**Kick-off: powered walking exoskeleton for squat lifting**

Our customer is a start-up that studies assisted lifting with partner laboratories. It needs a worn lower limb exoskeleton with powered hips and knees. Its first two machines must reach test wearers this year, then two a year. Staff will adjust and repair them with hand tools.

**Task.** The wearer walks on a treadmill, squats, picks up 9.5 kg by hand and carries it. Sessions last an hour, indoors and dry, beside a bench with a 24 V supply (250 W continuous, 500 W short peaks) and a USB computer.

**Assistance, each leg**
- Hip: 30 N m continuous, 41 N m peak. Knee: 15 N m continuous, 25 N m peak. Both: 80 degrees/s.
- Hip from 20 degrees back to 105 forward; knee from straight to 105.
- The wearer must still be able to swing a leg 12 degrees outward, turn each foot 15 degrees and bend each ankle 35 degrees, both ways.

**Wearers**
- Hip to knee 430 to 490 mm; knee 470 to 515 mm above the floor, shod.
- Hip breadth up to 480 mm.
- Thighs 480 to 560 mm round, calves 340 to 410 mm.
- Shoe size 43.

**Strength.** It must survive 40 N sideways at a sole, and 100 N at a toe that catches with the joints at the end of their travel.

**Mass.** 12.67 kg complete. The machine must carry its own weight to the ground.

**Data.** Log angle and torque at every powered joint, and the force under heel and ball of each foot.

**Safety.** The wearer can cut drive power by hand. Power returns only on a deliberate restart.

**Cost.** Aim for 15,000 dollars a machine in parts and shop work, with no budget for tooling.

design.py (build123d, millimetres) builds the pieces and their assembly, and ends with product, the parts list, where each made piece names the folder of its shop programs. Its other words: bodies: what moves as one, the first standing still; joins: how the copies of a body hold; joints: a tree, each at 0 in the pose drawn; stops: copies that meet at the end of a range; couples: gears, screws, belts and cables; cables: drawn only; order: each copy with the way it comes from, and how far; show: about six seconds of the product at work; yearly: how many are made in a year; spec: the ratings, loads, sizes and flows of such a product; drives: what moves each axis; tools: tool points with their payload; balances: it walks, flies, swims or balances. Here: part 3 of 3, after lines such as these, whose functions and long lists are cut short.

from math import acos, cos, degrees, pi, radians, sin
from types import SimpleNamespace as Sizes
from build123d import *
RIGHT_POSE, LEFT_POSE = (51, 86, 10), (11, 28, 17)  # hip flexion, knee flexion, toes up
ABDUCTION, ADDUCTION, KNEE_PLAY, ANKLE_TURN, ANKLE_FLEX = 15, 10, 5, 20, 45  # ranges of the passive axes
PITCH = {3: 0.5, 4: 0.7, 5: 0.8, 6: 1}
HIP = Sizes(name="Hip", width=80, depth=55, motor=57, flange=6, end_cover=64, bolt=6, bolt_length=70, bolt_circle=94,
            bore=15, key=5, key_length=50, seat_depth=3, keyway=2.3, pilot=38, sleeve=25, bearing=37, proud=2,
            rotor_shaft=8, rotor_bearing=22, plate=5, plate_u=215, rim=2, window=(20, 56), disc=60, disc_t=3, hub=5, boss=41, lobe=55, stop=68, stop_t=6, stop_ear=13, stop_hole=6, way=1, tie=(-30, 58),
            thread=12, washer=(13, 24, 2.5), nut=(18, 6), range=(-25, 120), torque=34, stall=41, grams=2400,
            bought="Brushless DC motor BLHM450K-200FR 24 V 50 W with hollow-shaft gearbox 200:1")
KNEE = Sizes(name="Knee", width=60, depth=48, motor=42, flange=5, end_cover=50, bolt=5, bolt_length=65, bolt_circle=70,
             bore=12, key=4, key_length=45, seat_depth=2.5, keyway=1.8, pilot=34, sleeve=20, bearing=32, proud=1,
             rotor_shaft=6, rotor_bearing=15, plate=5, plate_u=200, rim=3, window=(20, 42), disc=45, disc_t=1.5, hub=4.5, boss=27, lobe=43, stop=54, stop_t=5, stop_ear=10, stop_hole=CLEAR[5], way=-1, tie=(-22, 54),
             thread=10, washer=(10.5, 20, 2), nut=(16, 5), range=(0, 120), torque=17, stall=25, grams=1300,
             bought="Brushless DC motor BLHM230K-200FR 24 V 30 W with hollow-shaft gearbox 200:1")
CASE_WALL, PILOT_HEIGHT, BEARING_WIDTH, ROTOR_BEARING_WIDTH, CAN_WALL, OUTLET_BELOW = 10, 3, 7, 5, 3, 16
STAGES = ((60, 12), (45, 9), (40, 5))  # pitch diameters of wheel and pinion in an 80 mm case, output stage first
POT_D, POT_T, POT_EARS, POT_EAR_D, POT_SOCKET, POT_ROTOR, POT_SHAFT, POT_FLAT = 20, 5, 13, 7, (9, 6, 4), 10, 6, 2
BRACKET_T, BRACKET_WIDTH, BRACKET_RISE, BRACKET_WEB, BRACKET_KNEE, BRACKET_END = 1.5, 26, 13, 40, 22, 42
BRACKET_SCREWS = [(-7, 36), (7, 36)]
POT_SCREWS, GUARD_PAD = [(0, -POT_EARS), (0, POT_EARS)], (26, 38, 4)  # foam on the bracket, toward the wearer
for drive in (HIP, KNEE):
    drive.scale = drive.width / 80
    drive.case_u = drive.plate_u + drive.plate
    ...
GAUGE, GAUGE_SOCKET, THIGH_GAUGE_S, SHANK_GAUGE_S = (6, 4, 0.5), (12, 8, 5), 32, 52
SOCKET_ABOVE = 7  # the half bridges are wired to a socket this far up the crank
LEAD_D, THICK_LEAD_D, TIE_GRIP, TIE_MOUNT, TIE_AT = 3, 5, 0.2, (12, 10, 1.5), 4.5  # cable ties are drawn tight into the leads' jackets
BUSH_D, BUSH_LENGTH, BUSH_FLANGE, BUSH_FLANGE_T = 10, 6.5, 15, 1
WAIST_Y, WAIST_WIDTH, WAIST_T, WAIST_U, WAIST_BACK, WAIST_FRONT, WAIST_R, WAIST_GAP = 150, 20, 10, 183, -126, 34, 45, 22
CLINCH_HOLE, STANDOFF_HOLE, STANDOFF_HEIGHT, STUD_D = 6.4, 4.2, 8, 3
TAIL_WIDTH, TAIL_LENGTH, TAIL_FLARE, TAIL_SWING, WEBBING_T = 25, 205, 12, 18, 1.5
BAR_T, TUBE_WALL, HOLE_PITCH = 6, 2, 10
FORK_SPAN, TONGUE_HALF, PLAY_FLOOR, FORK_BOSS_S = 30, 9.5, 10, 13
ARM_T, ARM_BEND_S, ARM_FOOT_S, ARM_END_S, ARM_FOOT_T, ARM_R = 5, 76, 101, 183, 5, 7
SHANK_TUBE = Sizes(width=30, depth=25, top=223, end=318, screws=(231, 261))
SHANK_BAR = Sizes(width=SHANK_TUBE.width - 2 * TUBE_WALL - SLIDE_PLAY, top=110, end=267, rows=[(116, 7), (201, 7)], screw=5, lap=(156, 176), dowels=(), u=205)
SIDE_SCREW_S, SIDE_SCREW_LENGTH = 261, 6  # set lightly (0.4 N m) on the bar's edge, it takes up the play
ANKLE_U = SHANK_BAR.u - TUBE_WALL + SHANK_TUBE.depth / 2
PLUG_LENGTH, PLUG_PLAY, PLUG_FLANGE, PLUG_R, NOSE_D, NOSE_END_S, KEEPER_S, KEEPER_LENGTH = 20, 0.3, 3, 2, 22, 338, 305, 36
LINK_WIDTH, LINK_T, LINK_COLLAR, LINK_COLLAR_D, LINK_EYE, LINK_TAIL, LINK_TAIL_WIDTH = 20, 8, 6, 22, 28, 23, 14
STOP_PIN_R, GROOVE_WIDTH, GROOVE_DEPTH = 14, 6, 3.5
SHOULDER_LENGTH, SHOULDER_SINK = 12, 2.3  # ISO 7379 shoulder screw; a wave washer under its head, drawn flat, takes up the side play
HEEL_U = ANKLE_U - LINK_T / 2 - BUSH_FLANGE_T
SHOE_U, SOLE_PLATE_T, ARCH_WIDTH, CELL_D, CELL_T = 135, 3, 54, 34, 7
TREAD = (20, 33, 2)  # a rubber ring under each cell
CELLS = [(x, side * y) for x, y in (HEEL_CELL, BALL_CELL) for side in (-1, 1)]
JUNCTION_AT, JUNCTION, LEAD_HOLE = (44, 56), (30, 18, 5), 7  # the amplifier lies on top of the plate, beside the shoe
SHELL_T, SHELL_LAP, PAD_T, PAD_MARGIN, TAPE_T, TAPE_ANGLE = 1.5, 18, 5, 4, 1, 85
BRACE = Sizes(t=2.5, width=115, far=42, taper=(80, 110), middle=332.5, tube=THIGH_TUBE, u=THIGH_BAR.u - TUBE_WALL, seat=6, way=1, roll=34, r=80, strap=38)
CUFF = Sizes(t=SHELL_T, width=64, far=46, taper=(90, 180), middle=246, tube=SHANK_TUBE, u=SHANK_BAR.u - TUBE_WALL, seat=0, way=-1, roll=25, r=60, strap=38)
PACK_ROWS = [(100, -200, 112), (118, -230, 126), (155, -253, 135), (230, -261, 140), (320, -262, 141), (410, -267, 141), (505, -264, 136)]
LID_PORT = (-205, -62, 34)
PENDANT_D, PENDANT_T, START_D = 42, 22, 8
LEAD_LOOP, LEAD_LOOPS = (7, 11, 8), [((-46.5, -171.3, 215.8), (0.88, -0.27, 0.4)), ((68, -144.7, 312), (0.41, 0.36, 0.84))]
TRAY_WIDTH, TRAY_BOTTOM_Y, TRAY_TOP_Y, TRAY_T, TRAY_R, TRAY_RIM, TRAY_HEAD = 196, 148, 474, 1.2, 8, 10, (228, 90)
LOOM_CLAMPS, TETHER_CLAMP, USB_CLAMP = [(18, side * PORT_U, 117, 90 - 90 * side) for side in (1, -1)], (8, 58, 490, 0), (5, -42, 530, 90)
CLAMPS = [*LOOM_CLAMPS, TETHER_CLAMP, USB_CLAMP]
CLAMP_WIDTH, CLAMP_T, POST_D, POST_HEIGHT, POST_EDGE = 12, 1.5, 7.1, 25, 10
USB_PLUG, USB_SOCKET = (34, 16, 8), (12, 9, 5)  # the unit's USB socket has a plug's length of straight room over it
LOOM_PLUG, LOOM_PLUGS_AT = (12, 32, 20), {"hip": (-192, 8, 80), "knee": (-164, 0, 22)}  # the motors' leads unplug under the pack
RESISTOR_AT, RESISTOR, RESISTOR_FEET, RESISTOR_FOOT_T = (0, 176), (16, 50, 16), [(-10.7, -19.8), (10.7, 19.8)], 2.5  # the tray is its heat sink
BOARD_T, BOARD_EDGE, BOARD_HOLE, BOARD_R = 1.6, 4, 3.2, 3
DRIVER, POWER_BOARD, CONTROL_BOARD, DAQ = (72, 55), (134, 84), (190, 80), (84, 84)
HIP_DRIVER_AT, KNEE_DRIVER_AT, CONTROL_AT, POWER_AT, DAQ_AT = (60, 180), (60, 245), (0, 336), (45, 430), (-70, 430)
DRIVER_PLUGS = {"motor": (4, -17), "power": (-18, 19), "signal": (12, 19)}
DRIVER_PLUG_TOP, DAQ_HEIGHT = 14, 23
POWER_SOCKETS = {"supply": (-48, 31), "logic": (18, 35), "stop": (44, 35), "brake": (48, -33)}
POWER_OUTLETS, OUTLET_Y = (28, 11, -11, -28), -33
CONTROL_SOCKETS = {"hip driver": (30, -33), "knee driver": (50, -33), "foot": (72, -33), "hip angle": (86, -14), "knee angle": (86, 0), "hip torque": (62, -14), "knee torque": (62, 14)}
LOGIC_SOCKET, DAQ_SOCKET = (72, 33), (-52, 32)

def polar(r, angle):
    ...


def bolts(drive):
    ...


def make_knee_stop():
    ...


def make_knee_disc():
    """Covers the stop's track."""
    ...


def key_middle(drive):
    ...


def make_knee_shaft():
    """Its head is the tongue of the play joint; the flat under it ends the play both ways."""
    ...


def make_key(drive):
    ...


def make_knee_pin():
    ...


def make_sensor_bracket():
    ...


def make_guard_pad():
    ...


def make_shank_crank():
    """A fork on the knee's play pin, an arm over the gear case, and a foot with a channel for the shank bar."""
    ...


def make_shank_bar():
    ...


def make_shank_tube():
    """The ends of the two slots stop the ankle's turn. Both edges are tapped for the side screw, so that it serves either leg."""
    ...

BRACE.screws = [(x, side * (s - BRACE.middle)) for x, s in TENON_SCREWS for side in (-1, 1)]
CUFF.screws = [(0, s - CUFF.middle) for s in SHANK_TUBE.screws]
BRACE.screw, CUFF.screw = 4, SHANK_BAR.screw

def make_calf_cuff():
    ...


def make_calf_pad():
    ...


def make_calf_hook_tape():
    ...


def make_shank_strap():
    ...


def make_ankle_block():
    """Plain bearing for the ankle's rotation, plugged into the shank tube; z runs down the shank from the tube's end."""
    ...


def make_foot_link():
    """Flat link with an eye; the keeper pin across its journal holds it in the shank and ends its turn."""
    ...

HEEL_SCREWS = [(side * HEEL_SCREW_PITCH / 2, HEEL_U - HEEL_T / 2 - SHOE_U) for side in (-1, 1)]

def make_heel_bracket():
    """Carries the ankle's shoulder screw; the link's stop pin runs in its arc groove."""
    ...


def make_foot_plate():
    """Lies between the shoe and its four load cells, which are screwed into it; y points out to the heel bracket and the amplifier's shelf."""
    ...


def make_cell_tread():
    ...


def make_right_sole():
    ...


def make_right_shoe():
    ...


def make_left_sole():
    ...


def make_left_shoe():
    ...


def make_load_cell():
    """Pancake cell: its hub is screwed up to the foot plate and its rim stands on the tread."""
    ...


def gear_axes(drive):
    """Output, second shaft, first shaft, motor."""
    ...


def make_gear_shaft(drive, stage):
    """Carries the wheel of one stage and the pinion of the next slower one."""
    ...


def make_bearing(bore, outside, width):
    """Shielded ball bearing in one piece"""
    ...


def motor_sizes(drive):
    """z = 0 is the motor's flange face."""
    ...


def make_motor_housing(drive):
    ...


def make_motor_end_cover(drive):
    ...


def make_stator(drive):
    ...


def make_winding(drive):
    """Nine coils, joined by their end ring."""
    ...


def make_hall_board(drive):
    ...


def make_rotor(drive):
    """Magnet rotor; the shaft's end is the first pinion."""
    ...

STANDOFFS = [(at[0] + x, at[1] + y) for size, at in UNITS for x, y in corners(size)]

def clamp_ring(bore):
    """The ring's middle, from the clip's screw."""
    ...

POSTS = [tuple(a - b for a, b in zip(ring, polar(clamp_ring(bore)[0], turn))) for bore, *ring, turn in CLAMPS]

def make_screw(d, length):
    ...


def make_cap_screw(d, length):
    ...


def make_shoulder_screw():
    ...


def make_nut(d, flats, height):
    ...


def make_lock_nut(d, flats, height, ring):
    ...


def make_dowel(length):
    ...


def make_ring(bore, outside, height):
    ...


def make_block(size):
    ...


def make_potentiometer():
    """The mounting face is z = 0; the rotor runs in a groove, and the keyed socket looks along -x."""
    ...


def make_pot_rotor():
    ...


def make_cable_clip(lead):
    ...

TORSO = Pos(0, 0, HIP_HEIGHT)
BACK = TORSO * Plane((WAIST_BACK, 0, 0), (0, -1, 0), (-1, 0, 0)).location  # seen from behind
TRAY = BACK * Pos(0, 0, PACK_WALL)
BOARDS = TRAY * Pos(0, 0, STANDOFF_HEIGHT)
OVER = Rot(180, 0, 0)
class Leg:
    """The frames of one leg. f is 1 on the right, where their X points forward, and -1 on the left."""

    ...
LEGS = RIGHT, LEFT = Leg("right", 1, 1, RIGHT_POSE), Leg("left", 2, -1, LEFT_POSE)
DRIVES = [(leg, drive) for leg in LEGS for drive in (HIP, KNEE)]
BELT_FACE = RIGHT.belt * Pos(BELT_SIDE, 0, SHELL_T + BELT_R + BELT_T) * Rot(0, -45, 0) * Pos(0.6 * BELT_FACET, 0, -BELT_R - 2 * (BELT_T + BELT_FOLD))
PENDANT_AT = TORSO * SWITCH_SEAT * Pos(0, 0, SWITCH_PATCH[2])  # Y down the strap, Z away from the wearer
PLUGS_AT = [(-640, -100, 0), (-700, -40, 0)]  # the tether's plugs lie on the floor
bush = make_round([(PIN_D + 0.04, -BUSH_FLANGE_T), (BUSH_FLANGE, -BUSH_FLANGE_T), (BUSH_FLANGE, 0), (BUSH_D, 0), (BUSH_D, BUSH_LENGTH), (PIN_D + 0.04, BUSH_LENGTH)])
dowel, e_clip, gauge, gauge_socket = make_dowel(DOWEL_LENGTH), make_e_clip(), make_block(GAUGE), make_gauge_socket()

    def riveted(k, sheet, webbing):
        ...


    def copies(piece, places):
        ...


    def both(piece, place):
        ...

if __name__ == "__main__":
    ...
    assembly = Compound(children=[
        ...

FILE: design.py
        *both(make_gear_shaft(KNEE, 2), lambda leg: leg.case(KNEE) * Pos(*gear_axes(KNEE)[2])),  # Knee first gear
        *both(make_motor_housing(KNEE), lambda leg: leg.motor(KNEE)),  # Knee motor housing
        *both(make_motor_end_cover(KNEE), lambda leg: leg.motor(KNEE)),  # Knee motor end cover
        *both(make_stator(KNEE), lambda leg: leg.motor(KNEE)),  # Knee stator
        *both(make_winding(KNEE), lambda leg: leg.motor(KNEE)),  # Knee winding
        *both(make_hall_board(KNEE), lambda leg: leg.motor(KNEE)),  # Knee Hall board
        *both(make_rotor(KNEE), lambda leg: leg.motor(KNEE)),  # Knee rotor
        *copies(make_bearing(KNEE.rotor_shaft, KNEE.rotor_bearing, ROTOR_BEARING_WIDTH), [leg.motor(KNEE) * Pos(0, 0, z) for leg in LEGS for z in (motor_sizes(KNEE).front, motor_sizes(KNEE).rear)]),  # Knee rotor bearing
        *both(make_knee_stop(), lambda leg: leg.knee * leg.flat(KNEE.face_u, KNEE.stop_t)),  # Knee stop
        *copies(make_cap_screw(KNEE.bolt, KNEE.bolt_length), [leg.knee * Pos(x, y, KNEE.face_u + KNEE.stop_t) for leg in LEGS for x, y in bolts(KNEE)]),  # Knee case bolt
        *copies(make_lock_nut(5, 8, 4.7, 1.5), [leg.knee * Pos(x, y, KNEE.plate_u) * OVER for leg in LEGS for x, y in bolts(KNEE)]),  # Knee case nut
        *both(make_knee_shaft(), lambda leg: leg.shank * Pos(0, 0, KNEE.tip_u)),  # Knee shaft
        *both(make_key(KNEE), lambda leg: leg.shank * Pos(0, KNEE.bore / 2 - KNEE.seat_depth, KNEE.tip_u + key_middle(KNEE))),  # Knee key
        *both(make_ring(*KNEE.washer), lambda leg: leg.shank * Pos(0, 0, KNEE.plate_u)),  # Knee shaft washer
        *both(make_nut(KNEE.thread, *KNEE.nut), lambda leg: leg.shank * Pos(0, 0, KNEE.plate_u) * OVER),  # Knee shaft nut
        *both(make_knee_disc(), lambda leg: leg.shank * Pos(0, 0, KNEE.flange_u)),  # Knee disc
        *copies(make_sensor_bracket(), [leg.fixed(d) * Pos(0, BRACKET_END, d.plate_u) * Rot(0, 0, -90) * OVER for leg, d in DRIVES]),  # Sensor bracket
        *copies(make_screw(3, 6), [leg.fixed(d) * Pos(x, y, d.plate_u - BRACKET_T) * OVER for leg, d in DRIVES for x, y in BRACKET_SCREWS]),  # Bracket screw

        *copies(make_potentiometer(), [leg.sensor(d) * Rot(0, 0, 90 - 90 * leg.f) for leg, d in DRIVES]),  # Potentiometer
        *copies(make_pot_rotor(), [leg.moving(d) * Pos(0, 0, d.plate_u - BRACKET_RISE) for leg, d in DRIVES]),  # Potentiometer shaft
        *copies(make_screw(3, 6), [leg.sensor(d) * Pos(x, y, -BRACKET_T) * OVER for leg, d in DRIVES for x, y in POT_SCREWS]),  # Sensor screw
        *copies(make_guard_pad(), [leg.sensor(d) * Pos(0, 0, -BRACKET_T) * OVER for leg, d in DRIVES]),  # Guard pad

        *both(make_shank_crank(), lambda leg: leg.play),  # Shank crank
        *copies(bush, [at for leg in LEGS for at in leg.ear_bushes(leg.play, FORK_SPAN)]),  # Knee bush
        *both(make_knee_pin(), lambda leg: leg.pin(leg.play, FORK_SPAN)),  # Knee pin
        *both(e_clip, lambda leg: leg.clip(leg.play, FORK_SPAN)),  # Knee clip
        *copies(gauge, [at for leg in LEGS for at in leg.gauges(KNEE)]),  # Knee gauge bridge
        *both(gauge_socket, lambda leg: leg.gauge_socket(KNEE)),  # Knee gauge socket
        *both(make_shank_bar(), lambda leg: leg.shank * Pos(0, -SHANK_BAR.top, SHANK_BAR.u)),  # Shank bar
        *copies(make_screw(5, 10), [leg.shank * Pos(0, -s, SHANK_BAR.u - ARM_FOOT_T) * OVER for leg in LEGS for s in SHANK_BAR.lap]),  # Shank lap screw
        *both(make_shank_tube(), lambda leg: leg.shank * Pos(0, -SHANK_TUBE.top, ANKLE_U)),  # Shank tube
        *copies(make_screw(5, 10), [leg.shank * Pos(0, -s, CUFF.u - CUFF.t) * OVER for leg in LEGS for s in SHANK_TUBE.screws]),  # Shank length screw
        *both(make_cap_screw(4, SIDE_SCREW_LENGTH), lambda leg: leg.shank * Pos(leg.f * (SHANK_BAR.width / 2 + SIDE_SCREW_LENGTH), -SIDE_SCREW_S, SHANK_BAR.u + BAR_T / 2) * leg.forward),  # Side screw
        *both(make_calf_cuff(), lambda leg: leg.cuff(CUFF) * Pos(-SHANK_TUBE.width / 2, 0)),  # Calf cuff
        *both(make_calf_pad(), lambda leg: leg.cuff(CUFF) * Pos(-SHANK_TUBE.width / 2, 0, CUFF.t)),  # Calf pad
        *both(make_calf_hook_tape(), lambda leg: leg.cuff(CUFF) * Pos(CUFF.roll - SHELL_LAP, 0, 2 * (CUFF.r + CUFF.t))),  # Calf hook tape
        *both(make_shank_strap(), lambda leg: leg.strap(CUFF)),  # Shank strap
        *riveted(2, CUFF.t, WEBBING_T),  # Shank strap rivet
        *copies(make_cable_clip(LEAD_D), [at for leg in LEGS for at in leg.lead_clips()]),  # Lead clip
        *both(make_cable_clip(THICK_LEAD_D), Leg.cable_clip),  # Cable clip
        *both(make_ankle_block(), lambda leg: leg.shank * Pos(0, -SHANK_TUBE.end, ANKLE_U) * Rot(90, 0, 0)),  # Ankle block
        *both(make_dowel(KEEPER_LENGTH), lambda leg: leg.shank * Pos(-KEEPER_LENGTH / 2, -KEEPER_S, ANKLE_U) * Rot(0, 90, 0)),  # Keeper pin
        *both(make_foot_link(), lambda leg: leg.ankle * Pos(0, 0, ANKLE_U)),  # Foot support link
        *both(bush, lambda leg: leg.ankle * Pos(0, 0, ANKLE_U - LINK_T / 2)),  # Ankle bush
        *both(dowel, lambda leg: leg.ankle * Pos(0, STOP_PIN_R, ANKLE_U + LINK_T / 2) * OVER),  # Ankle stop pin
        *both(make_heel_bracket(), lambda leg: leg.foot * Pos(0, 0, HEEL_U)),  # Heel bracket
        *both(make_shoulder_screw(), lambda leg: leg.foot * Pos(0, 0, HEEL_U - SHOULDER_SINK + SHOULDER_LENGTH)),  # Ankle screw
        *both(make_ring(8.4, 16, 0.5), lambda leg: leg.foot * Pos(0, 0, ANKLE_U + LINK_T / 2 + 0.1)),  # Ankle washer
        *both(make_foot_plate(), lambda leg: leg.sole * (OVER if leg.f > 0 else Pos(0, 0, -SOLE_PLATE_T))),  # Foot plate
        *copies(make_screw(5, 12), [leg.sole * Pos(x, -leg.f * y, -SOLE_PLATE_T) * OVER for leg in LEGS for x, y in HEEL_SCREWS]),  # Heel screw
        *copies(make_load_cell(), [leg.sole * Pos(x, y, -SOLE_PLATE_T - CELL_T) for leg in LEGS for x, y in CELLS]),  # Load cell
        *copies(make_screw(4, 6), [leg.sole * Pos(x, y, 4 - SOLE_PLATE_T - CELL_T) * OVER for leg in LEGS for x, y in CELLS]),  # Cell screw
        *copies(make_cell_tread(), [leg.sole * Pos(x, y, -SOLE_PLATE_T - CELL_T - TREAD[2]) for leg in LEGS for x, y in CELLS]),  # Cell tread
        *both(make_block(JUNCTION), lambda leg: leg.sole * Pos(JUNCTION_AT[0], -leg.f * JUNCTION_AT[1])),  # Foot amplifier
        RIGHT.sole * make_right_sole(),  # Right sole-1
        RIGHT.sole * make_right_shoe(),  # Right shoe-1
        LEFT.sole * make_left_sole(),  # Left sole-1
        LEFT.sole * make_left_shoe(),  # Left shoe-1
    ])

# ---- The product

PER_LEG = {"Block screw": 2, "Hip bush": 2, "Fork screw": 4, "Disc screw": 4, "Thigh lap screw": 2, "Thigh length screw": 2, "Brace screw": 4, "Thigh strap rivet": 2,
           "Knee bush": 2, "Shank lap screw": 2, "Shank length screw": 2, "Shank strap rivet": 2, "Heel screw": 2, "Load cell": 4, "Cell screw": 4,
           "Fork dowel": 2, "Disc dowel": 2, "Lap dowel": 2, "Seat screw": 4, "Lead clip": 5, "Strap plate": 3, "Belt rivet": 2, "Cell tread": 4, "Hip case washer": 4, "Knee case nut": 4,
           **{f"{d.name} {name}": n for d in (HIP, KNEE) for name, n in (("output bearing", 2), ("rotor bearing", 2), ("gauge bridge", 2), ("case bolt", 4))}}
GEARMOTOR_FIXED = {"gear case": 0.22, "gear cover": 0.22, "output bearing": 0.012, "motor housing": 0.12, "motor end cover": 0.016, "stator": 0.075, "winding": 0.05, "Hall board": 0.004, "rotor bearing": 0.003}
GEARMOTOR_MOVING = {"output gear": 0.125, "second gear": 0.05, "first gear": 0.04, "rotor": 0.05}  # shares of the unit's mass
GEARMOTOR_FINISH = {"gear case": "#26262a paint", "gear cover": "#26262a paint", "motor housing": "#26262a paint", "motor end cover": "aluminium", "winding": "copper", "Hall board": "green plastic"}
YELLOW, PALE, BLACK, GREY = "#dcb23c paint", "aluminium", "#2b2b2d paint", "#8d9096 paint"
BLACK_ANODISED, GREY_ANODISED = "#2b2b2d anodised", "#77767a anodised"


def of(leg, *names):
    return [f"{name}-{(leg.number - 1) * PER_LEG.get(name, 1) + k + 1}" for name in names for k in range(PER_LEG.get(name, 1))]


def one(leg, name):
    return of(leg, name)[0]


def every(name, count):
    return [f"{name}-{k + 1}" for k in range(count)]


def unit(leg, drive, *names):
    return of(leg, *[f"{drive.name} {name}" for name in names])


def sensing(leg, drive, *names):
    k = DRIVES.index((leg, drive))
    return [f"{name}-{n}" for name in names for n in ((2 * k + 1, 2 * k + 2) if name.endswith("screw") else (k + 1,))]


def shoe(leg):
    return [f"{leg.name.title()} {name}-1" for name in ("sole", "shoe")]


def point(frame, *xyz):
    return [round(v, 3) for v in (frame * Pos(*xyz)).position]


def way(frame, *xyz):
    return [round(v, 6) for v in ((frame * Pos(*xyz)).position - frame.position).normalized()]


def made(name, material, finish, **more):
    return {name: {"folder": name.lower().replace(" ", "_"), "material": material, "finish": finish, **more}}


def bought(what, *names, **more):
    return {name: {"bought": what, **more} for name in names}


def thread(d, start, end, male=False, pitch=None):
    return {"male": male, "d": d, "pitch": pitch or PITCH[d], "from": list(start), "to": list(end)}


POT = "hollow-shaft rotary potentiometer 10 k linear, 5 V, endless, 6 mm flatted bore, with keyed socket"
PENDANT = "pendant with latching power-down switch, normally closed, and start button, normally open, 24 V 2 A"
AL, SHEET_AL, HARD_AL, STEEL = "aluminium 6061-T6", "aluminium 5052-H32", "aluminium 7075-T6", "alloy steel 42CrMo4"
PIECES = {
    **made("Cross tube", AL, PALE), **made("Spine", AL, PALE), **made("Waist bar", HARD_AL, PALE), **made("Hinge block", HARD_AL, PALE), **made("Tray", SHEET_AL, PALE),
    **made("Waist pad", "foam", "black foam"), **made("Back pad", "foam", "black foam"), **made("Belt half", "fabric", "#55565c fabric"), **made("Belt tail", "fabric", "#858b98 fabric"),
    **made("Power board", "FR4", "green"), **made("Control board", "FR4", "green"),
    **made("Hip fork", AL, PALE), **made("Hip plate", HARD_AL, PALE), **made("Knee plate", HARD_AL, "#77767a paint"), **made("Hip stop", HARD_AL, BLACK_ANODISED), **made("Knee stop", HARD_AL, GREY_ANODISED),
    **made("Hip pin", STEEL, "zinc steel"), **made("Knee pin", STEEL, "zinc steel"),
    **made("Hip shaft", STEEL, "blackened steel"), **made("Knee shaft", STEEL, "blackened steel"),
    **made("Torque disc", HARD_AL, BLACK_ANODISED), **made("Knee disc", HARD_AL, PALE), **made("Sensor bracket", SHEET_AL, PALE),
    **made("Thigh crank", HARD_AL, YELLOW), **made("Thigh bar", HARD_AL, BLACK_ANODISED), **made("Thigh tube", AL, YELLOW), **made("Thigh brace", HARD_AL, GREY), **made("Brace seat", AL, PALE),
    **made("Shank crank", HARD_AL, YELLOW), **made("Shank bar", HARD_AL, BLACK_ANODISED), **made("Shank tube", AL, YELLOW), **made("Calf cuff", HARD_AL, "#4c4c50 paint"),
    **made("Thigh pad", "foam", "black foam"), **made("Calf pad", "foam", "black foam"),
    **made("Thigh hook tape", "fabric", "black fabric"), **made("Calf hook tape", "fabric", "black fabric"), **made("Thigh strap", "fabric", "black fabric"), **made("Shank strap", "fabric", "black fabric"),
    **made("Ankle block", "acetal (POM)", "#cfcac6 plastic"), **made("Foot support link", AL, PALE), **made("Heel bracket", AL, PALE), **made("Foot plate", HARD_AL, BLACK),
    **made("Belt plate", HARD_AL, BLACK_ANODISED), **made("Strap plate", HARD_AL, PALE), **made("Guard pad", "foam", "black foam"), **made("Cell tread", "rubber", "black rubber"),
    **bought("ISO7380 M3x6", "Board screw", "Bracket screw", "Sensor screw"), **bought("ISO7380 M4x6", "Cell screw"), **bought("ISO7380 M4x8", "Seat screw", "Clamp screw"),
    **bought("ISO7380 M4x16", "Brace screw"), **bought("ISO4762 M4x6", "Side screw"), **bought("ISO7380 M5x8", "Thigh length screw", "Pack screw"),
    **bought("ISO7380 M5x10", "Shank lap screw", "Shank length screw"), **bought("ISO7380 M5x12", "Fork screw", "Heel screw", "Belt screw"),
    **bought("ISO7380 M5x14", "Thigh lap screw"), **bought("ISO7380 M5x16", "Disc screw"), **bought("ISO7380 M5x18", "Block screw"), **bought("ISO7380 M5x20", "Width screw"),
    **bought("ISO7380 M6x70", "Hip case bolt"), **bought("ISO4762 M5x65", "Knee case bolt"), **bought("ISO4032 M5", "Width nut"), **bought("ISO4032 M3", "Resistor nut"),
    **bought("ISO7089 M6", "Hip case washer"), **bought("ISO7040 M5", "Knee case nut"),
    **bought("ISO4035 M12x1", "Hip shaft nut"), **bought("ISO4035 M10x1", "Knee shaft nut"), **bought("ISO7089 M12", "Hip shaft washer"), **bought("ISO7089 M10", "Knee shaft washer"),
    **bought("ISO7089 M5", "Belt washer"), **bought("DIN137 M8", "Ankle washer"), **bought("DIN6799 6", "Hip clip", "Knee clip"),
    **bought("CLINCH M5", "Tray nut"), **bought("STANDOFF M3x8", "Standoff"), **bought("STANDOFF M4x25", "Clamp post"), **bought("STUD M3x8", "Resistor stud"),
    **bought("hardened dowel pin ISO 8734 5 x 12", "Fork dowel", "Lap dowel", "Ankle stop pin", material="bearing steel 100Cr6", finish="steel"),
    **bought("hardened dowel pin ISO 8734 5 x 16", "Disc dowel", material="bearing steel 100Cr6", finish="steel"),
    **bought("hardened dowel pin ISO 8734 5 x 36", "Keeper pin", material="bearing steel 100Cr6", finish="steel"),
    **bought("spacer 5.3 x 10 x 2", "Pack spacer", material=AL, finish=PALE),
    **{name: {"bought": f"nylon P-clip {bore} mm, rubber-lined", "material": "PA6", "finish": "black plastic"} for name, (bore, *place) in zip(("Loom clamp", "Tether clamp", "USB clamp"), CLAMPS[1:])},
    **bought("RIVET 3x5.5", "Thigh strap rivet"), **bought("RIVET 3x4.5", "Shank strap rivet"), **bought("RIVET 3x5", "Belt rivet"),
    **bought("parallel key DIN 6885 A 5x5x50", "Hip key", material="steel C45", finish="steel"), **bought("parallel key DIN 6885 A 4x4x45", "Knee key", material="steel C45", finish="steel"),
    **bought("flanged plain bush 8 x 10 x 7.5, steel-backed PTFE", "Hip bush", "Knee bush", "Ankle bush", material="steel DC01", finish="steel"),
    **bought("shoulder screw ISO 7379 8 x 12 M6", "Ankle screw", material=STEEL, finish="zinc steel", threads=[thread(6, (0, 0, -SHOULDER_LENGTH), (0, 0, -SHOULDER_LENGTH - 11), male=True)]),
    **bought("cable tie with adhesive mount", "Cable clip", material="PA6", finish="#d8d8d8 plastic"),
    **bought("cable tie with adhesive mount, black", "Lead clip", material="PA6", finish="black plastic"),
    **bought("side-release buckle 50 mm with two ladder locks", "Buckle", material="acetal (POM)", finish="black plastic", grams=24),
    **bought(POT, "Potentiometer", finish="#35507a plastic", grams=4, threads=[thread(3, (x, y, 0), (x, y, POT_T)) for x, y in POT_SCREWS]),
    **bought(POT, "Potentiometer shaft", material="acetal (POM)", finish="white plastic", grams=1),
    **bought("foil strain gauge half bridge 1 k, 5 V, with wires", "Hip gauge bridge", "Knee gauge bridge", material="PET", finish="#b9752a plastic"),
    **bought("latching keyed socket, 4 pins, 1.25 mm, on a bondable terminal", "Hip gauge socket", "Knee gauge socket", material="PA6", finish="black plastic"),
    **bought("latching in-line plug and socket, 8 pins, 24 V 9 A", "Loom plug", material="PA6", finish="black plastic", grams=8),
    **bought("aluminium-housed brake resistor 4.7 ohm 50 W, with 80 C thermal switch", "Brake resistor", finish="brass", grams=30),
    **bought("flat load cell 1 kN, 5 V", "Load cell", material=HARD_AL, finish=PALE, grams=14),
    **bought("four-channel load cell amplifier 5 V, potted, with keyed socket", "Foot amplifier", finish="black plastic", grams=7),
    **bought("brushless motor driver BLHD50K 24 V 5.4 A", "Hip driver", finish="green plastic", grams=100), **bought("brushless motor driver BLHD30K 24 V 3.7 A", "Knee driver", finish="green plastic", grams=100),
    **bought("USB data acquisition unit, 16 analogue inputs and a serial port, 5 V 0.5 W", "Acquisition unit", finish="white plastic", grams=90),
    **bought(PENDANT, "Power-down switch", finish="#b9abac plastic", grams=28),
    **bought(PENDANT, "Power-down button", finish="#5a1d1d plastic", grams=2), **bought(PENDANT, "Start button", finish="#2f7a3a plastic", grams=1),
    **bought("XT60 supply plug 24 V 30 A", "Supply plug", finish="black plastic", grams=8), **bought("USB A plug", "USB plug", finish="#4a68b0 plastic", grams=6),
    **bought("backpack 18 l", "Backpack", material="fabric", finish="#3d4644 fabric", grams=330), **bought("backpack 18 l", "Harness", material="fabric", finish="#2e3034 fabric", grams=130),
    **bought("backpack 18 l", "Base strap", material="fabric", finish="#4da32f fabric", grams=20), **bought("backpack 18 l", "Pack lid", material="fabric", finish="#49524f fabric", grams=90),
}
for leg in LEGS:
    pair = f"training shoe, size 43, {leg.name}"
    PIECES |= bought(pair, f"{leg.name.title()} sole", finish="#1e1e20 plastic", grams=130)
    PIECES |= bought(pair, f"{leg.name.title()} shoe", material="fabric", finish="#2a2a2e fabric", grams=90)
for drive in (HIP, KNEE):
    for name, share in (GEARMOTOR_FIXED | GEARMOTOR_MOVING).items():
        PIECES |= bought(drive.bought, f"{drive.name} {name}", finish=GEARMOTOR_FINISH.get(name, "steel"), grams=round(share * drive.grams, 1))

BODIES, JOINTS, STOPS, COUPLES, MOTORS = {"torso": ["Cross tube-1"]}, [], [], [], []
JOINS = [["Spine-1", "Cross tube-1", "weld"],  # TIG fillet all round, on both sides
         ["Back pad-1", "Spine-1", "glue"], ["Power-down switch-1", "Harness-1", "glue"],
         *[[insert, "Tray-1", "press"] for insert in every("Tray nut", 3) + every("Standoff", len(STANDOFFS)) + every("Clamp post", len(POSTS)) + every("Resistor stud", 2)],
         ["Belt tail-1", "Belt half-1", "sew"]]  # a pull on the free end of the right half
for leg in LEGS:
    n = leg.name
    sensor = ("Sensor bracket", "Bracket screw", "Potentiometer", "Sensor screw", "Guard pad")
    clips, plates = of(leg, "Lead clip"), of(leg, "Strap plate")
    output = ("output gear", "shaft", "key", "shaft washer", "shaft nut")
    mounted = (*GEARMOTOR_FIXED, "plate", "stop", "case bolt")
    BODIES[f"{n} hip"] = of(leg, "Hip fork", "Hip bush", "Fork screw", "Fork dowel") + unit(leg, HIP, *mounted, "case washer") + sensing(leg, HIP, *sensor) + clips[4:]
    BODIES[f"{n} thigh"] = (unit(leg, HIP, *output, "gauge bridge", "gauge socket") + sensing(leg, HIP, "Potentiometer shaft") + unit(leg, KNEE, *mounted, "case nut") + sensing(leg, KNEE, *sensor)
                            + of(leg, "Torque disc", "Disc screw", "Thigh crank", "Thigh bar", "Thigh lap screw", "Thigh tube", "Thigh length screw", "Thigh brace", "Brace screw",
                                 "Thigh pad", "Thigh hook tape", "Thigh strap", "Thigh strap rivet", "Disc dowel", "Lap dowel", "Brace seat", "Seat screw") + clips[:3] + [plates[1]])
    BODIES[f"{n} knee output"] = unit(leg, KNEE, *output, "disc", "pin", "clip") + sensing(leg, KNEE, "Potentiometer shaft")
    BODIES[f"{n} shank"] = of(leg, "Shank crank", "Knee bush", "Knee gauge bridge", "Knee gauge socket", "Shank bar", "Shank lap screw", "Shank tube", "Shank length screw", "Side screw", "Calf cuff", "Calf pad",
                              "Calf hook tape", "Shank strap", "Shank strap rivet", "Cable clip", "Ankle block") + [clips[3], plates[2]]
    BODIES[f"{n} foot link"] = of(leg, "Foot support link", "Ankle bush", "Ankle stop pin", "Keeper pin")
    BODIES[f"{n} foot"] = of(leg, "Heel bracket", "Ankle screw", "Ankle washer", "Foot plate", "Heel screw", "Load cell", "Cell screw", "Cell tread", "Foot amplifier") + shoe(leg)

    # name, from, to, frame, axis, range, angle as drawn, the two pieces that end a passive range
    for name, on, moves, frame, axis, (low, high), drawn, ends in (
            ("hip abduction", "torso", f"{n} hip", leg.hinge, (-1, 0, 0), (-ADDUCTION, ABDUCTION), 0, ("Hip fork", "Hinge block")),
            ("hip flexion", f"{n} hip", f"{n} thigh", leg.hip * Pos(0, 0, HIP.hub_u), (0, 0, leg.f), HIP.range, leg.pose[0], None),
            ("knee flexion", f"{n} thigh", f"{n} knee output", leg.knee * Pos(0, 0, KNEE.hub_u), (0, 0, -leg.f), KNEE.range, leg.pose[1], None),
            ("knee play", f"{n} knee output", f"{n} shank", leg.play, (-1, 0, 0), (-KNEE_PLAY, KNEE_PLAY), 0, ("Shank crank", "Knee shaft")),
            ("ankle rotation", f"{n} shank", f"{n} foot link", leg.shank * Pos(0, -SHANK_TUBE.end, ANKLE_U), (0, -leg.f, 0), (-ANKLE_TURN, ANKLE_TURN), 0, ("Keeper pin", "Shank tube")),
            ("ankle flexion", f"{n} foot link", f"{n} foot", leg.ankle * Pos(0, 0, ANKLE_U), (0, 0, leg.f), (-ANKLE_FLEX, ANKLE_FLEX), leg.pose[2], ("Heel bracket", "Ankle stop pin"))):
        JOINTS.append({"name": f"{n} {name}", "type": "hinge", "on": on, "moves": moves, "at": point(frame, 0, 0, 0), "axis": way(frame, *axis), "range": [low - drawn, high - drawn]})
        if ends:
            JOINTS[-1]["holds_by"] = "load"
            if leg is LEFT:
                JOINTS[-1]["lifted"] = True
            STOPS += [{"joint": f"{n} {name}", "at": end - drawn, "between": [one(leg, piece) for piece in ends]} for end in (low, high)]

    for drive, on, turn in ((HIP, f"{n} hip", leg.f), (KNEE, f"{n} thigh", -leg.f)):
        joint = driver = f"{n} {drive.name.lower()} flexion"
        train = list(GEARMOTOR_MOVING)
        for slow, fast, at, (wheel, pinion) in zip(train, train[1:], gear_axes(drive)[1:], STAGES):
            name = f"{n} {drive.name.lower()} {fast}"
            BODIES[name] = unit(leg, drive, fast)
            JOINTS.append({"name": name, "type": "hinge", "on": on, "moves": name, "at": point(leg.case(drive), *at, drive.depth / 2), "axis": way(leg.hip, 0, 0, turn)})
            COUPLES.append({"follows": name, "drive": driver, "ratio": -wheel / pinion, "between": unit(leg, drive, fast, slow), "unit": True})
            driver = name
        # 3,000 rpm through 200:1 is 90 degrees a second. Rated is the gearbox's; the peak is the stall torque at the driver's current limit
        MOTORS.append({"joint": joint, "by": unit(leg, drive, "stator", "rotor"), "rated": drive.torque, "peak": drive.stall, "speed": 90, "brake": False})
        # The key is tapped into a P9 seat and drawn size for size
        JOINS += [[*unit(leg, drive, "key", "shaft"), "press"], [*sensing(leg, drive, "Guard pad", "Sensor bracket"), "glue"]]
        JOINS += [[piece, one(leg, "Thigh crank" if drive is HIP else "Shank crank"), "glue"] for piece in unit(leg, drive, "gauge bridge", "gauge socket")]

    JOINS += [[bush, one(leg, seat), "press"] for name, seat in (("Hip bush", "Hip fork"), ("Knee bush", "Shank crank"), ("Ankle bush", "Foot support link"), ("Ankle stop pin", "Foot support link"),
                                                               ("Keeper pin", "Foot support link"), ("Fork dowel", "Hip fork"), ("Disc dowel", "Hip shaft"), ("Lap dowel", "Thigh bar")) for bush in of(leg, name)]
    JOINS += [[clip, seat, "glue"] for clip, seat in zip(clips + of(leg, "Cell tread"), of(leg, "Thigh crank", "Thigh tube", "Knee plate", "Shank bar", "Hip plate", "Load cell"))]
    JOINS += [[*of(leg, a, b), "glue"] for a, b in (("Knee disc", "Knee shaft"), ("Thigh pad", "Thigh brace"), ("Calf pad", "Calf cuff"),
                                                    ("Thigh hook tape", "Thigh brace"), ("Calf hook tape", "Calf cuff"), ("Cable clip", "Shank tube"), ("Foot amplifier", "Foot plate"))]
    JOINS += [[*of(leg, "Waist pad", "Waist bar"), "glue"], [shoe(leg)[0], one(leg, "Foot plate"), "glue"]]


def put(names, frame, xyz, travel):
    return {"put": [names] if isinstance(names, str) else names, "from": way(frame, *xyz), "travel": travel}


def first(names):
    return {"put": [names] if isinstance(names, str) else names}


def group(name, steps, frame, xyz, travel):
    return [{"group": name, "steps": steps}, put(f"@{name}", frame, xyz, travel)]


OUT, IN, UP, DOWN = (0, 0, 1), (0, 0, -1), (0, 1, 0), (0, -1, 0)


def drive_steps(leg, drive, disc):
    """Gearmotor and stop on the plate, then shaft and disc, then the potentiometer."""
    name, frame, part = f"{leg.name} {drive.name.lower()}", leg.moving(drive), lambda *names: unit(leg, drive, *names)
    shaft = [first(part("shaft")), put(part("key"), frame, UP, 15), *[put(of(leg, "Disc dowel"), frame, OUT, 20)] * (drive is HIP)]
    sensor = [first(sensing(leg, drive, "Sensor bracket")), put(sensing(leg, drive, "Potentiometer", "Potentiometer shaft"), frame, OUT, 20),
              put(sensing(leg, drive, "Sensor screw"), frame, IN, 20), put(sensing(leg, drive, "Guard pad"), frame, IN, 10)]
    bolted = ([put(part("case washer"), frame, IN, 10), put(part("case bolt"), frame, IN, 80)] if drive is HIP else
              [put(part("case bolt"), frame, OUT, 80), put(part("case nut"), frame, IN, 20)])
    return [first(part("plate")), put(part(*GEARMOTOR_FIXED, *GEARMOTOR_MOVING), frame, OUT, 20), put(part("stop"), frame, OUT, 70),
            *bolted, *group(f"{name} shaft", shaft, frame, OUT, 100), put(part("shaft washer"), frame, IN, 20), put(part("shaft nut"), frame, IN, 20), put(of(leg, disc), frame, OUT, 70),
            *group(f"{name} sensor", sensor, frame, IN, 20), put(sensing(leg, drive, "Bracket screw"), frame, IN, 30)]


def gauge_steps(leg, drive):
    return [*[put(gauge, at, OUT, 10) for gauge, at in zip(unit(leg, drive, "gauge bridge"), leg.gauges(drive))], put(unit(leg, drive, "gauge socket"), leg.gauge_socket(drive), OUT, 10)]


def clamp_steps(leg, k, rivet):
    at = leg.strap_plates()[k]
    return [put(of(leg, "Strap plate")[k], at, OUT, 10), put(of(leg, rivet), at, OUT, 15)]


def bush_steps(leg, name, frame):
    """Each bush goes into the fork's gap and is pressed out into its ear."""
    reach = BUSH_LENGTH + 0.1
    return [{"put": [bush], "path": [[reach * v for v in way(frame, -side, 0, 0)], [25 * v for v in way(frame, *UP)]]} for bush, side in zip(of(leg, name), (-1, 1))]


def cuff_steps(leg, cuff, pad, tape, strap):
    frame = leg.cuff(cuff)
    return [put(of(leg, pad), frame, (-1, 0, 0), 160), put(of(leg, tape), frame, (0.3, 0, 1), 30), {"put": of(leg, strap), "in_place": "wound"}, *clamp_steps(leg, 1 if cuff is BRACE else 2, f"{strap} rivet")]


def leg_steps(leg):
    n, hip, thigh, shank, sole = leg.name, leg.hip, leg.thigh, leg.shank, leg.sole
    at = lambda *names: of(leg, *names)
    pin = lambda name, frame: [put(at(f"{name} pin"), frame, (leg.f, 0, 0), 55), put(at(f"{name} clip"), frame, UP, 20)]
    fork = [first(at("Hip fork")), *bush_steps(leg, "Hip bush", hip), put(at("Fork dowel"), hip, IN, 15)]
    hip_unit = [*drive_steps(leg, HIP, "Torque disc"), *group(f"{n} fork", fork, hip, OUT, 120), put(at("Fork screw"), hip, IN, 20)]
    thigh_unit = [*drive_steps(leg, KNEE, "Knee disc"), put(at("Thigh tube"), thigh, UP, 60), put(at("Brace seat"), thigh, IN, 20), put(at("Thigh brace"), thigh, IN, 40), put(at("Brace screw", "Seat screw"), thigh, IN, 20),
                  *cuff_steps(leg, BRACE, "Thigh pad", "Thigh hook tape", "Thigh strap"), put(at("Thigh bar"), thigh, UP, 70), put(at("Thigh length screw"), thigh, IN, 20),
                  put(at("Thigh crank"), thigh, UP, 70), put(at("Lap dowel"), thigh, IN, 20), put(at("Thigh lap screw"), thigh, IN, 25), *gauge_steps(leg, HIP)]
    link = [first(at("Foot support link")), put(at("Ankle bush"), shank, IN, 15), put(at("Ankle stop pin"), shank, IN, 20)]
    shank_unit = [first(at("Shank crank")), *bush_steps(leg, "Knee bush", shank), *gauge_steps(leg, KNEE), put(at("Shank bar"), shank, OUT, 90),
                  put(at("Shank lap screw"), shank, IN, 25), put(at("Shank tube"), shank, DOWN, 50), put(at("Calf cuff"), shank, IN, 20), put(at("Shank length screw"), shank, IN, 20), put(at("Side screw"), shank, (leg.f, 0, 0), 15),
                  *cuff_steps(leg, CUFF, "Calf pad", "Calf hook tape", "Shank strap"), put(at("Cable clip"), shank, (leg.f, 0, 0), 20), put(at("Ankle block"), shank, DOWN, 40),
                  *group(f"{n} link", link, shank, DOWN, 60), put(at("Keeper pin"), shank, (leg.f, 0, 0), 45)]
    foot_unit = [first(at("Foot plate")), put(at("Heel bracket"), sole, OUT, 20), put(at("Heel screw"), sole, IN, 20), put(at("Load cell"), sole, IN, 15),
                 put(at("Cell screw"), sole, IN, 25), put(at("Cell tread"), sole, IN, 10), put(at("Foot amplifier"), sole, OUT, 8), put(shoe(leg), sole, OUT, 60)]
    return [*group(f"{n} hip unit", hip_unit, hip, OUT, 60), *pin("Hip", hip),
            *group(f"{n} thigh unit", thigh_unit, hip, OUT, 300), put(at("Disc screw"), hip, OUT, 60),
            *group(f"{n} shank unit", shank_unit, shank, OUT, 40), *pin("Knee", shank),
            *group(f"{n} foot unit", foot_unit, shank, IN, 20), put(at("Ankle washer"), shank, OUT, 15), put(at("Ankle screw"), shank, OUT, 35),
            *[put(clip, frame, OUT, 15) for clip, frame in zip(at("Lead clip"), leg.lead_clips())]]


# All leads are plugged in and clamped on the bench; their free ends are fed out through the ports as the tray goes into the pack
TRAY_STEPS = [first("Tray-1"), put(every("Tray nut", 3), TRAY, OUT, 10), put(every("Standoff", len(STANDOFFS)) + every("Clamp post", len(POSTS)) + every("Resistor stud", 2), TRAY, IN, 30),
              put("Brake resistor-1", TRAY, OUT, 20), put(every("Resistor nut", 2), TRAY, OUT, 25),
              put(every("Hip driver", 2) + every("Knee driver", 2) + ["Control board-1", "Power board-1", "Acquisition unit-1"], TRAY, OUT, 30), put(every("Board screw", len(STANDOFFS)), TRAY, OUT, 40),
              put(every("Loom clamp", 2) + ["Tether clamp-1", "USB clamp-1"], TRAY, OUT, 20), put(every("Clamp screw", len(POSTS)), TRAY, OUT, 30)]
PACK_STEPS = [first(["Backpack-1", "Harness-1", "Base strap-1"]), *group("electronics", TRAY_STEPS, TRAY, UP, 420), put("Pack lid-1", TRAY, UP, 120), put(every("Pack spacer", 3), BACK, IN, 10)]
BELT_ORDER = [first("Buckle-1"), *[step for leg in LEGS for step in ({"put": of(leg, "Belt half"), "in_place": "threaded"}, put(of(leg, "Belt plate"), leg.belt, IN, 20), *clamp_steps(leg, 0, "Belt rivet"))],
              put("Belt tail-1", BELT_FACE, IN, 20)]
ORDER = [first("Spine-1"), put("Cross tube-1", RIGHT.hip, OUT, 160), *[put(of(leg, "Waist bar"), leg.hip, OUT, 120) for leg in LEGS], put(every("Width screw", 4), BACK, IN, 25), put(every("Width nut", 4), BACK, OUT, 15),
         *[step for leg in LEGS for step in (put(of(leg, "Hinge block"), leg.hip, OUT, 20), put(of(leg, "Block screw"), leg.hip, IN, 35))],
         *group("pack", PACK_STEPS, BACK, UP, 400), put(every("Pack screw", 3), BACK, IN, 40), put("Back pad-1", BACK, IN, 20), *[put(of(leg, "Waist pad"), leg.waist, (-1, 0, 0.4), 8) for leg in LEGS],
         *group("belt", BELT_ORDER, RIGHT.belt, (1, 0, 0), 80),
         *[step for leg in LEGS for step in (put(of(leg, "Belt washer"), leg.hip, IN, 15), put(of(leg, "Belt screw"), leg.hip, IN, 35))],
         *leg_steps(RIGHT), *leg_steps(LEFT), put(["Power-down switch-1", "Power-down button-1", "Start button-1"], PENDANT_AT, OUT, 40),
         put(every("Loom plug", 4), RIGHT.hip, DOWN, 30), put(["Supply plug-1", "USB plug-1"], TORSO, OUT, 30)]


def cable(d, finish, *stations):
    """Stations are (body, frame, place) or (body, frame, place, direction); between the ends the cable heads for its neighbours."""
    places = [Vector(point(frame, *xyz)) for body, frame, xyz, *heading in stations]
    through = []
    for k, (body, frame, xyz, *heading) in enumerate(stations):
        along = way(frame, *heading[0]) if heading else ((places[k] - places[k - 1]).normalized() + (places[k + 1] - places[k]).normalized()).normalized()
        through.append([body, list(places[k]), [round(v, 4) for v in along]])
    return {"d": d, "finish": finish, "through": through}


def socket(at, offset, height, heading=OUT):
    return "torso", BOARDS, (at[0] + offset[0], at[1] + offset[1], height), heading


def patch(d, finish, start, end, rise):
    """A lead inside the pack, arched from one socket to another."""
    (x0, y0, z0), (x1, y1, z1) = start[2], end[2]
    return cable(d, finish, start, ("torso", BOARDS, ((x0 + x1) / 2, (y0 + y1) / 2, rise)), (*end[:3], IN))


def clamped(clamp, heading, across=0, deep=0):
    bore, x, y, turn = clamp
    return "torso", TRAY, (x + across, y, POST_HEIGHT + clamp_ring(bore)[1] + deep), heading


def clipped(body, clip, heading):
    return body, clip, (0, 0, TIE_AT), heading


# Where each cable lies in the taped bundle that a loom clamp squeezes
BUNDLE = {"knee motor": (4, 0), "hip motor": (-5, 0), "foot": (-1.2, 6.3), "stop": (-1.2, -6.3), "hip angle": (3.2, -6.7), "hip torque": (3.2, 6.7), "knee angle": (-5.2, -5.4), "knee torque": (-5.2, 5.4)}


def down_the_pack(start, leg, name, rise=None):
    """From a socket over the boards, through the leg's loom clamp, and out by a port in the pack's floor."""
    (x, y, z), (across, deep) = start[2], BUNDLE[name]
    held = clamped(LOOM_CLAMPS[leg.number - 1], DOWN, leg.f * across, deep)
    u, level, depth = held[2]
    return [start, *[("torso", BOARDS, ((2 * x + u) / 3, y - 34, rise), (0, -1, 0.1))] * bool(rise), held, ("torso", TRAY, (u, PACK_ROWS[0][0] - 4, depth), DOWN)]


LOOM, LEAD, WIRE = "black rubber", "#b4b6b8 plastic", "#3a3a3c plastic"
# Looms and leads hang slack enough to pass under the hip drive at full flexion, with the waist at its widest and the links at their longest
KNEE_LOOM_LOOP = {"right": [(-160, -80, 56), (-120, -112, 210), (-28, -172, 292), (65, -246, 302), (149, -304, 284)],
                  "left": [(-172, -90, 20), (-182, -312, 16), (-148, -398, 98), (-78, -414, 216)]}
LEAD_SAG = {"right": (-180, -255, -195), "left": (-175, -145, -92)}  # height of the knee angle, knee torque and foot leads' loops behind the hip

def leg_cables(leg):
    n, f = leg.name, leg.f
    on = lambda body, frame: lambda x, y, u, *heading: (body, frame, (f * x, y, u), *[(f * a, b, c) for a, b, c in heading])
    torso, hip, thigh, shank = on("torso", leg.hip), on(f"{n} hip", leg.hip), on(f"{n} thigh", leg.thigh), on(f"{n} shank", leg.shank)
    hanging = on(f"{n} thigh", leg.hip)
    sole = lambda x, y, z, *heading: (f"{n} foot", leg.sole, (x, -f * y, z), *[(a, -f * b, c) for a, b, c in heading])
    control = lambda name: socket(CONTROL_AT, (f * CONTROL_SOCKETS[name][0], CONTROL_SOCKETS[name][1]), BOARD_T)
    plug = lambda at, name: socket((f * at[0], at[1]), DRIVER_PLUGS[name], DRIVER_PLUG_TOP)
    angled = lambda station: (*station[:3], (0, -1, 0.5))
    outlet = lambda drive, body: (body, leg.motor(drive), (*polar(motor_sizes(drive).outlet, 135), drive.motor - OUTLET_BELOW), (1, -1, 0))
    loom_plug = lambda drive, end: ("torso", leg.loom_plug(drive), (0, end * LOOM_PLUG[1] / 2, 0), DOWN)
    torque = lambda drive, body: (body, leg.gauge_socket(drive), (0, 3 - GAUGE_SOCKET[1] / 2, GAUGE_SOCKET[2] / 2), UP)
    clips, sag = leg.lead_clips(), LEAD_SAG[n]

    def angle(drive, body, clip):
        """From the tie on the plate, round the case nut, into the potentiometer's socket."""
        plate, level = on(body, leg.fixed(drive)), drive.plate_u - BRACKET_RISE + POT_T / 2
        return [clipped(body, clip, DOWN), plate(-36, 28, level), plate(-36, 8, level), plate(-(POT_D + POT_SOCKET[1]) / 2, 0, level, (1, 0, 0))]

    cables = [
        cable(8, LOOM, *down_the_pack(angled(plug(HIP_DRIVER_AT, "motor")), leg, "hip motor"), loom_plug(HIP, 1)),
        cable(8, LOOM, loom_plug(HIP, -1), torso(-186, -50, 112), torso(-166, -60, 180), hip(-104, -32, 280), outlet(HIP, f"{n} hip")),
        cable(10, LOOM, *down_the_pack(plug(KNEE_DRIVER_AT, "motor"), leg, "knee motor", 50), loom_plug(KNEE, 1)),
        cable(10, LOOM, loom_plug(KNEE, -1), *[torso(*p) for p in KNEE_LOOM_LOOP[n][:2]], *[hanging(*p) for p in KNEE_LOOM_LOOP[n][2:]], thigh(-78, -350, 258), outlet(KNEE, f"{n} thigh")),
        cable(LEAD_D, WIRE, *down_the_pack(control("hip angle"), leg, "hip angle", 44), torso(-176, 20, 60), torso(-150, -24, 140), hip(-92, 30, 190), hip(-54, 86, 206), *angle(HIP, f"{n} hip", clips[4])),
        cable(LEAD_D, WIRE, *down_the_pack(control("hip torque"), leg, "hip torque", 50), torso(-208, 20, 60), torso(-196, -48, 170), hip(-100, -56, 296), thigh(-40, -92, 304),
              clipped(f"{n} thigh", clips[0], UP), torque(HIP, f"{n} thigh")),
        cable(LEAD_D, WIRE, *down_the_pack(control("knee angle"), leg, "knee angle", 56), torso(-196, -10, 56), torso(-160, sag[0], 150), thigh(-112, -40, 214), thigh(-30, -190, 212),
              clipped(f"{n} thigh", clips[1], DOWN), thigh(-26, -320, 208), thigh(-27, -380, 195), *angle(KNEE, f"{n} thigh", clips[2])),
        cable(LEAD_D, LEAD, *down_the_pack(control("knee torque"), leg, "knee torque", 62), torso(-214, -20, 56), torso(-174, sag[1], 160), thigh(-122, -50, 220), thigh(-36, -190, 218),
              thigh(-60, -290, 226), shank(-130, -150, 230), shank(-60, -196, 222), shank(-14, -180, 219), clipped(f"{n} shank", clips[3], UP), shank(-21, -110, 224), shank(-25, -86, 248), shank(-12, -68, 264),
              torque(KNEE, f"{n} shank")),
        cable(THICK_LEAD_D, LEAD, *down_the_pack(control("foot"), leg, "foot", 68), torso(-170, -10, 60), torso(-126, sag[2], 170), thigh(-108, -70, 240), thigh(-50, -108, 240), thigh(14, -133, 236), thigh(25, -213, 232),
              thigh(-40, -278, 240), shank(-196, -130, 246), shank(-176, -218, 244), shank(-112, -208, 240), shank(-36, -200, 238), shank(12, -214, 232), clipped(f"{n} shank", leg.cable_clip(), DOWN),
              shank(74, -318, 256), shank(122, -388, 272), sole(112, 108, 30), sole(92, 66, 8), sole(JUNCTION_AT[0] + JUNCTION[0] / 2, JUNCTION_AT[1], JUNCTION[2] / 2, (-1, 0, 0)))]
    for drive, body in ((HIP, f"{n} thigh"), (KNEE, f"{n} shank")):
        face, width, t = leg.gauged(drive)
        for side in (-1, 1):
            cables.append(cable(1, WIRE, (body, face, (side * (width / 2 + GAUGE[2]), 0, -t / 2), (side, 0.5, 0.8)), (body, face, (side * (width / 2 + 2), SOCKET_ABOVE - 2, 2)),
                                (body, face, (side * GAUGE_SOCKET[0] / 2, SOCKET_ABOVE, GAUGE_SOCKET[2] / 2), (-side, 0, 0))))
    for x, y in CELLS:
        ahead, under = 1 if x > JUNCTION_AT[0] else -1, -SOLE_PLATE_T - CELL_T / 2
        hole = (JUNCTION_AT[0] + 1.5 * ahead, JUNCTION_AT[1] + y / 16)
        cables.append(cable(2, WIRE, sole(x - ahead * CELL_D / 2, y, under, (-ahead, 0, 0)), sole(hole[0] + 6 * ahead, hole[1] - 5, under - 1), sole(*hole, 0, OUT)))
    for at, name, x in ((HIP_DRIVER_AT, "hip driver", POWER_OUTLETS[0 if f > 0 else 3]), (KNEE_DRIVER_AT, "knee driver", POWER_OUTLETS[1 if f > 0 else 2])):
        cables += [patch(5, "#b02a22 plastic", socket(POWER_AT, (x, OUTLET_Y), BOARD_T), plug(at, "power"), 84), patch(3, LEAD, control(name), plug(at, "signal"), 36)]
    return cables


# Supply rails
#   24 V, 10.4 A rated and 18.2 A peak: a 500 W bench supply, through the black tether (2 x 2.5 mm2) and a 20 A fuse on the power board.
#   24 V switched: the power board's 30 A relay. Hip drivers 7.5 A fuses, knee drivers 5 A fuses, each by a red lead (2 x 1 mm2).
#     Its coil current passes the power-down switch, the brake resistor's thermal switch, a self-holding contact and the controller's watchdog.
#     When any of them opens, the drives stay off until the controller runs and the pendant's start button is pressed.
#   Brake: from 25.8 V down to 25.3 V a chopper puts the 4.7 ohm resistor across the switched rail (5.5 A, 140 W), behind a 7.5 A fuse that also guards the surge diode.
#   24 V logic, 1 A fuse ahead of the relay, to the control board, which makes 5 V, 0.5 A for itself and all sensors.
#   5 V, 0.1 A: the blue USB lead, to the acquisition unit.
# Each motor has its own driver; its black loom holds three phases (0.75 mm2) and five Hall wires. There are no holding brakes and no fans.
# Potentiometers and gauge sockets each have a plugged lead to the control board; a foot's four load cells reach it through the foot amplifier and one grey lead.
# The controller reads all sixteen signals, the drivers' alarms and the state of the relay, and gives each driver speed, run and direction. The acquisition unit logs the same signals.
on_torso = lambda *places: [("torso", TORSO, p) for p in places]
CABLES = [
    *leg_cables(RIGHT), *leg_cables(LEFT),
    cable(5, LOOM, *down_the_pack(socket(POWER_AT, POWER_SOCKETS["stop"], BOARD_T), RIGHT, "stop", 72), ("torso", RIGHT.hip, (-146, 44, 140), (0.22, -0.283, 0.933)), ("torso", RIGHT.hip, (-124, 160, 166)),
          ("torso", TORSO, *LEAD_LOOPS[0]), ("torso", TORSO, (34, -173, 270)), ("torso", TORSO, *LEAD_LOOPS[1]),
          ("torso", PENDANT_AT, (0, PENDANT_D / 2 + 5, PENDANT_T / 2), DOWN)),
    patch(4, "#b02a22 plastic", socket(POWER_AT, POWER_SOCKETS["logic"], BOARD_T), socket(CONTROL_AT, LOGIC_SOCKET, BOARD_T), 48),
    patch(5, WIRE, socket(POWER_AT, POWER_SOCKETS["brake"], BOARD_T), socket(RESISTOR_AT, (0, RESISTOR[1] / 4), TRAY_T + RESISTOR[2] - STANDOFF_HEIGHT), 88),
    patch(2, LEAD, socket(CONTROL_AT, DAQ_SOCKET, BOARD_T), socket(DAQ_AT, (DAQ[0] / 2 - 5, 0), 12), 44),
    cable(8, LOOM, socket(POWER_AT, POWER_SOCKETS["supply"], BOARD_T), *[("torso", BOARDS, p) for p in ((0, 450, 58), (12, 410, 84), (42, 388, 60), (54, 424, 32))],
          clamped(TETHER_CLAMP, UP), ("torso", TORSO, (LID_PORT[0] + 7, LID_PORT[1], 548), OUT),
          *on_torso((-186, -108, 584), (-176, -152, 520), (-204, -153, 380), (-238, -149, 230), (-262, -128, 70), (-324, -104, -58), (-372, -100, -182), (-400, -100, -347), (-477, -100, -532), (-514, -100, -717), (-556, -100, -890)),
          ("torso", Pos(*PLUGS_AT[0]), (17, 0, 5), (-1, 0, 0))),
    cable(5, "#5f7fc0 plastic", *[socket(DAQ_AT, (0, DAQ[1] / 2 + y), DAQ_HEIGHT - 6, UP) for y in (-USB_SOCKET[1], USB_PLUG[0])], clamped(USB_CLAMP, (1, 0, 0)), ("torso", BOARDS, (20, 524, 52)),
          ("torso", TORSO, (LID_PORT[0] - 7, LID_PORT[1], 548), OUT),
          *on_torso((-216, -100, 572), (-226, -142, 520), (-238, -148, 430), (-248, -144, 260), (-226, -140, 70), (-120, -150, -100), (-92, -130, -215), (-195, -100, -451), (-315, -80, -637), (-532, -50, -790), (-630, -40, -905)),
          ("torso", Pos(*PLUGS_AT[1]), (17, 0, 4), (-1, 0, 0))),
]


def stride(right, left, seconds):
    """Hip flexion, knee flexion and toes up for each leg."""
    return {"move": {f"{leg.name} {joint} flexion": angle - drawn for leg, pose in zip(LEGS, (right, left)) for joint, angle, drawn in zip(("hip", "knee", "ankle"), pose, leg.pose)}, "seconds": seconds}


SHOW = [stride((30, 20, 0), (-14, 18, 22), 1.2), stride((12, 28, 16), (12, 28, 16), 0.6),
        stride((85, 115, 30), (85, 115, 30), 1.6), stride((12, 28, 16), (12, 28, 16), 1.6), stride(RIGHT_POSE, LEFT_POSE, 1.1)]
SHOW[2]["move"] |= {f"{leg.name} {joint}": angle for leg in LEGS for joint, angle in (("hip abduction", 10), ("knee play", -3), ("ankle rotation", 14))}
SHOW[3]["move"] |= {f"{leg.name} {joint}": 0 for leg in LEGS for joint in ("hip abduction", "knee play", "ankle rotation")}

product = {
    "name": "Lower limb exoskeleton",
    "yearly": 2,
    "pieces": PIECES,
    "bodies": BODIES,
    "joins": JOINS,
    "joints": JOINTS,
    "stops": STOPS,
    "couples": COUPLES,
    "drives": MOTORS,
    "cables": CABLES,
    "order": ORDER,
    "show": SHOW,
    "tools": [{"on": "Cross tube-1", "at": point(BACK, 0, WAIST_Y, 0), "payload_kg": 9.5}],
    "balances": True,  # the wearer keeps the balance
    "spec": {"grams": 12670, "volts": 24, "watts": 250,
             "loads": [{"joint": f"{leg.name} {drive.name.lower()} flexion", "newton_metres": drive.stall} for leg, drive in DRIVES]},
}
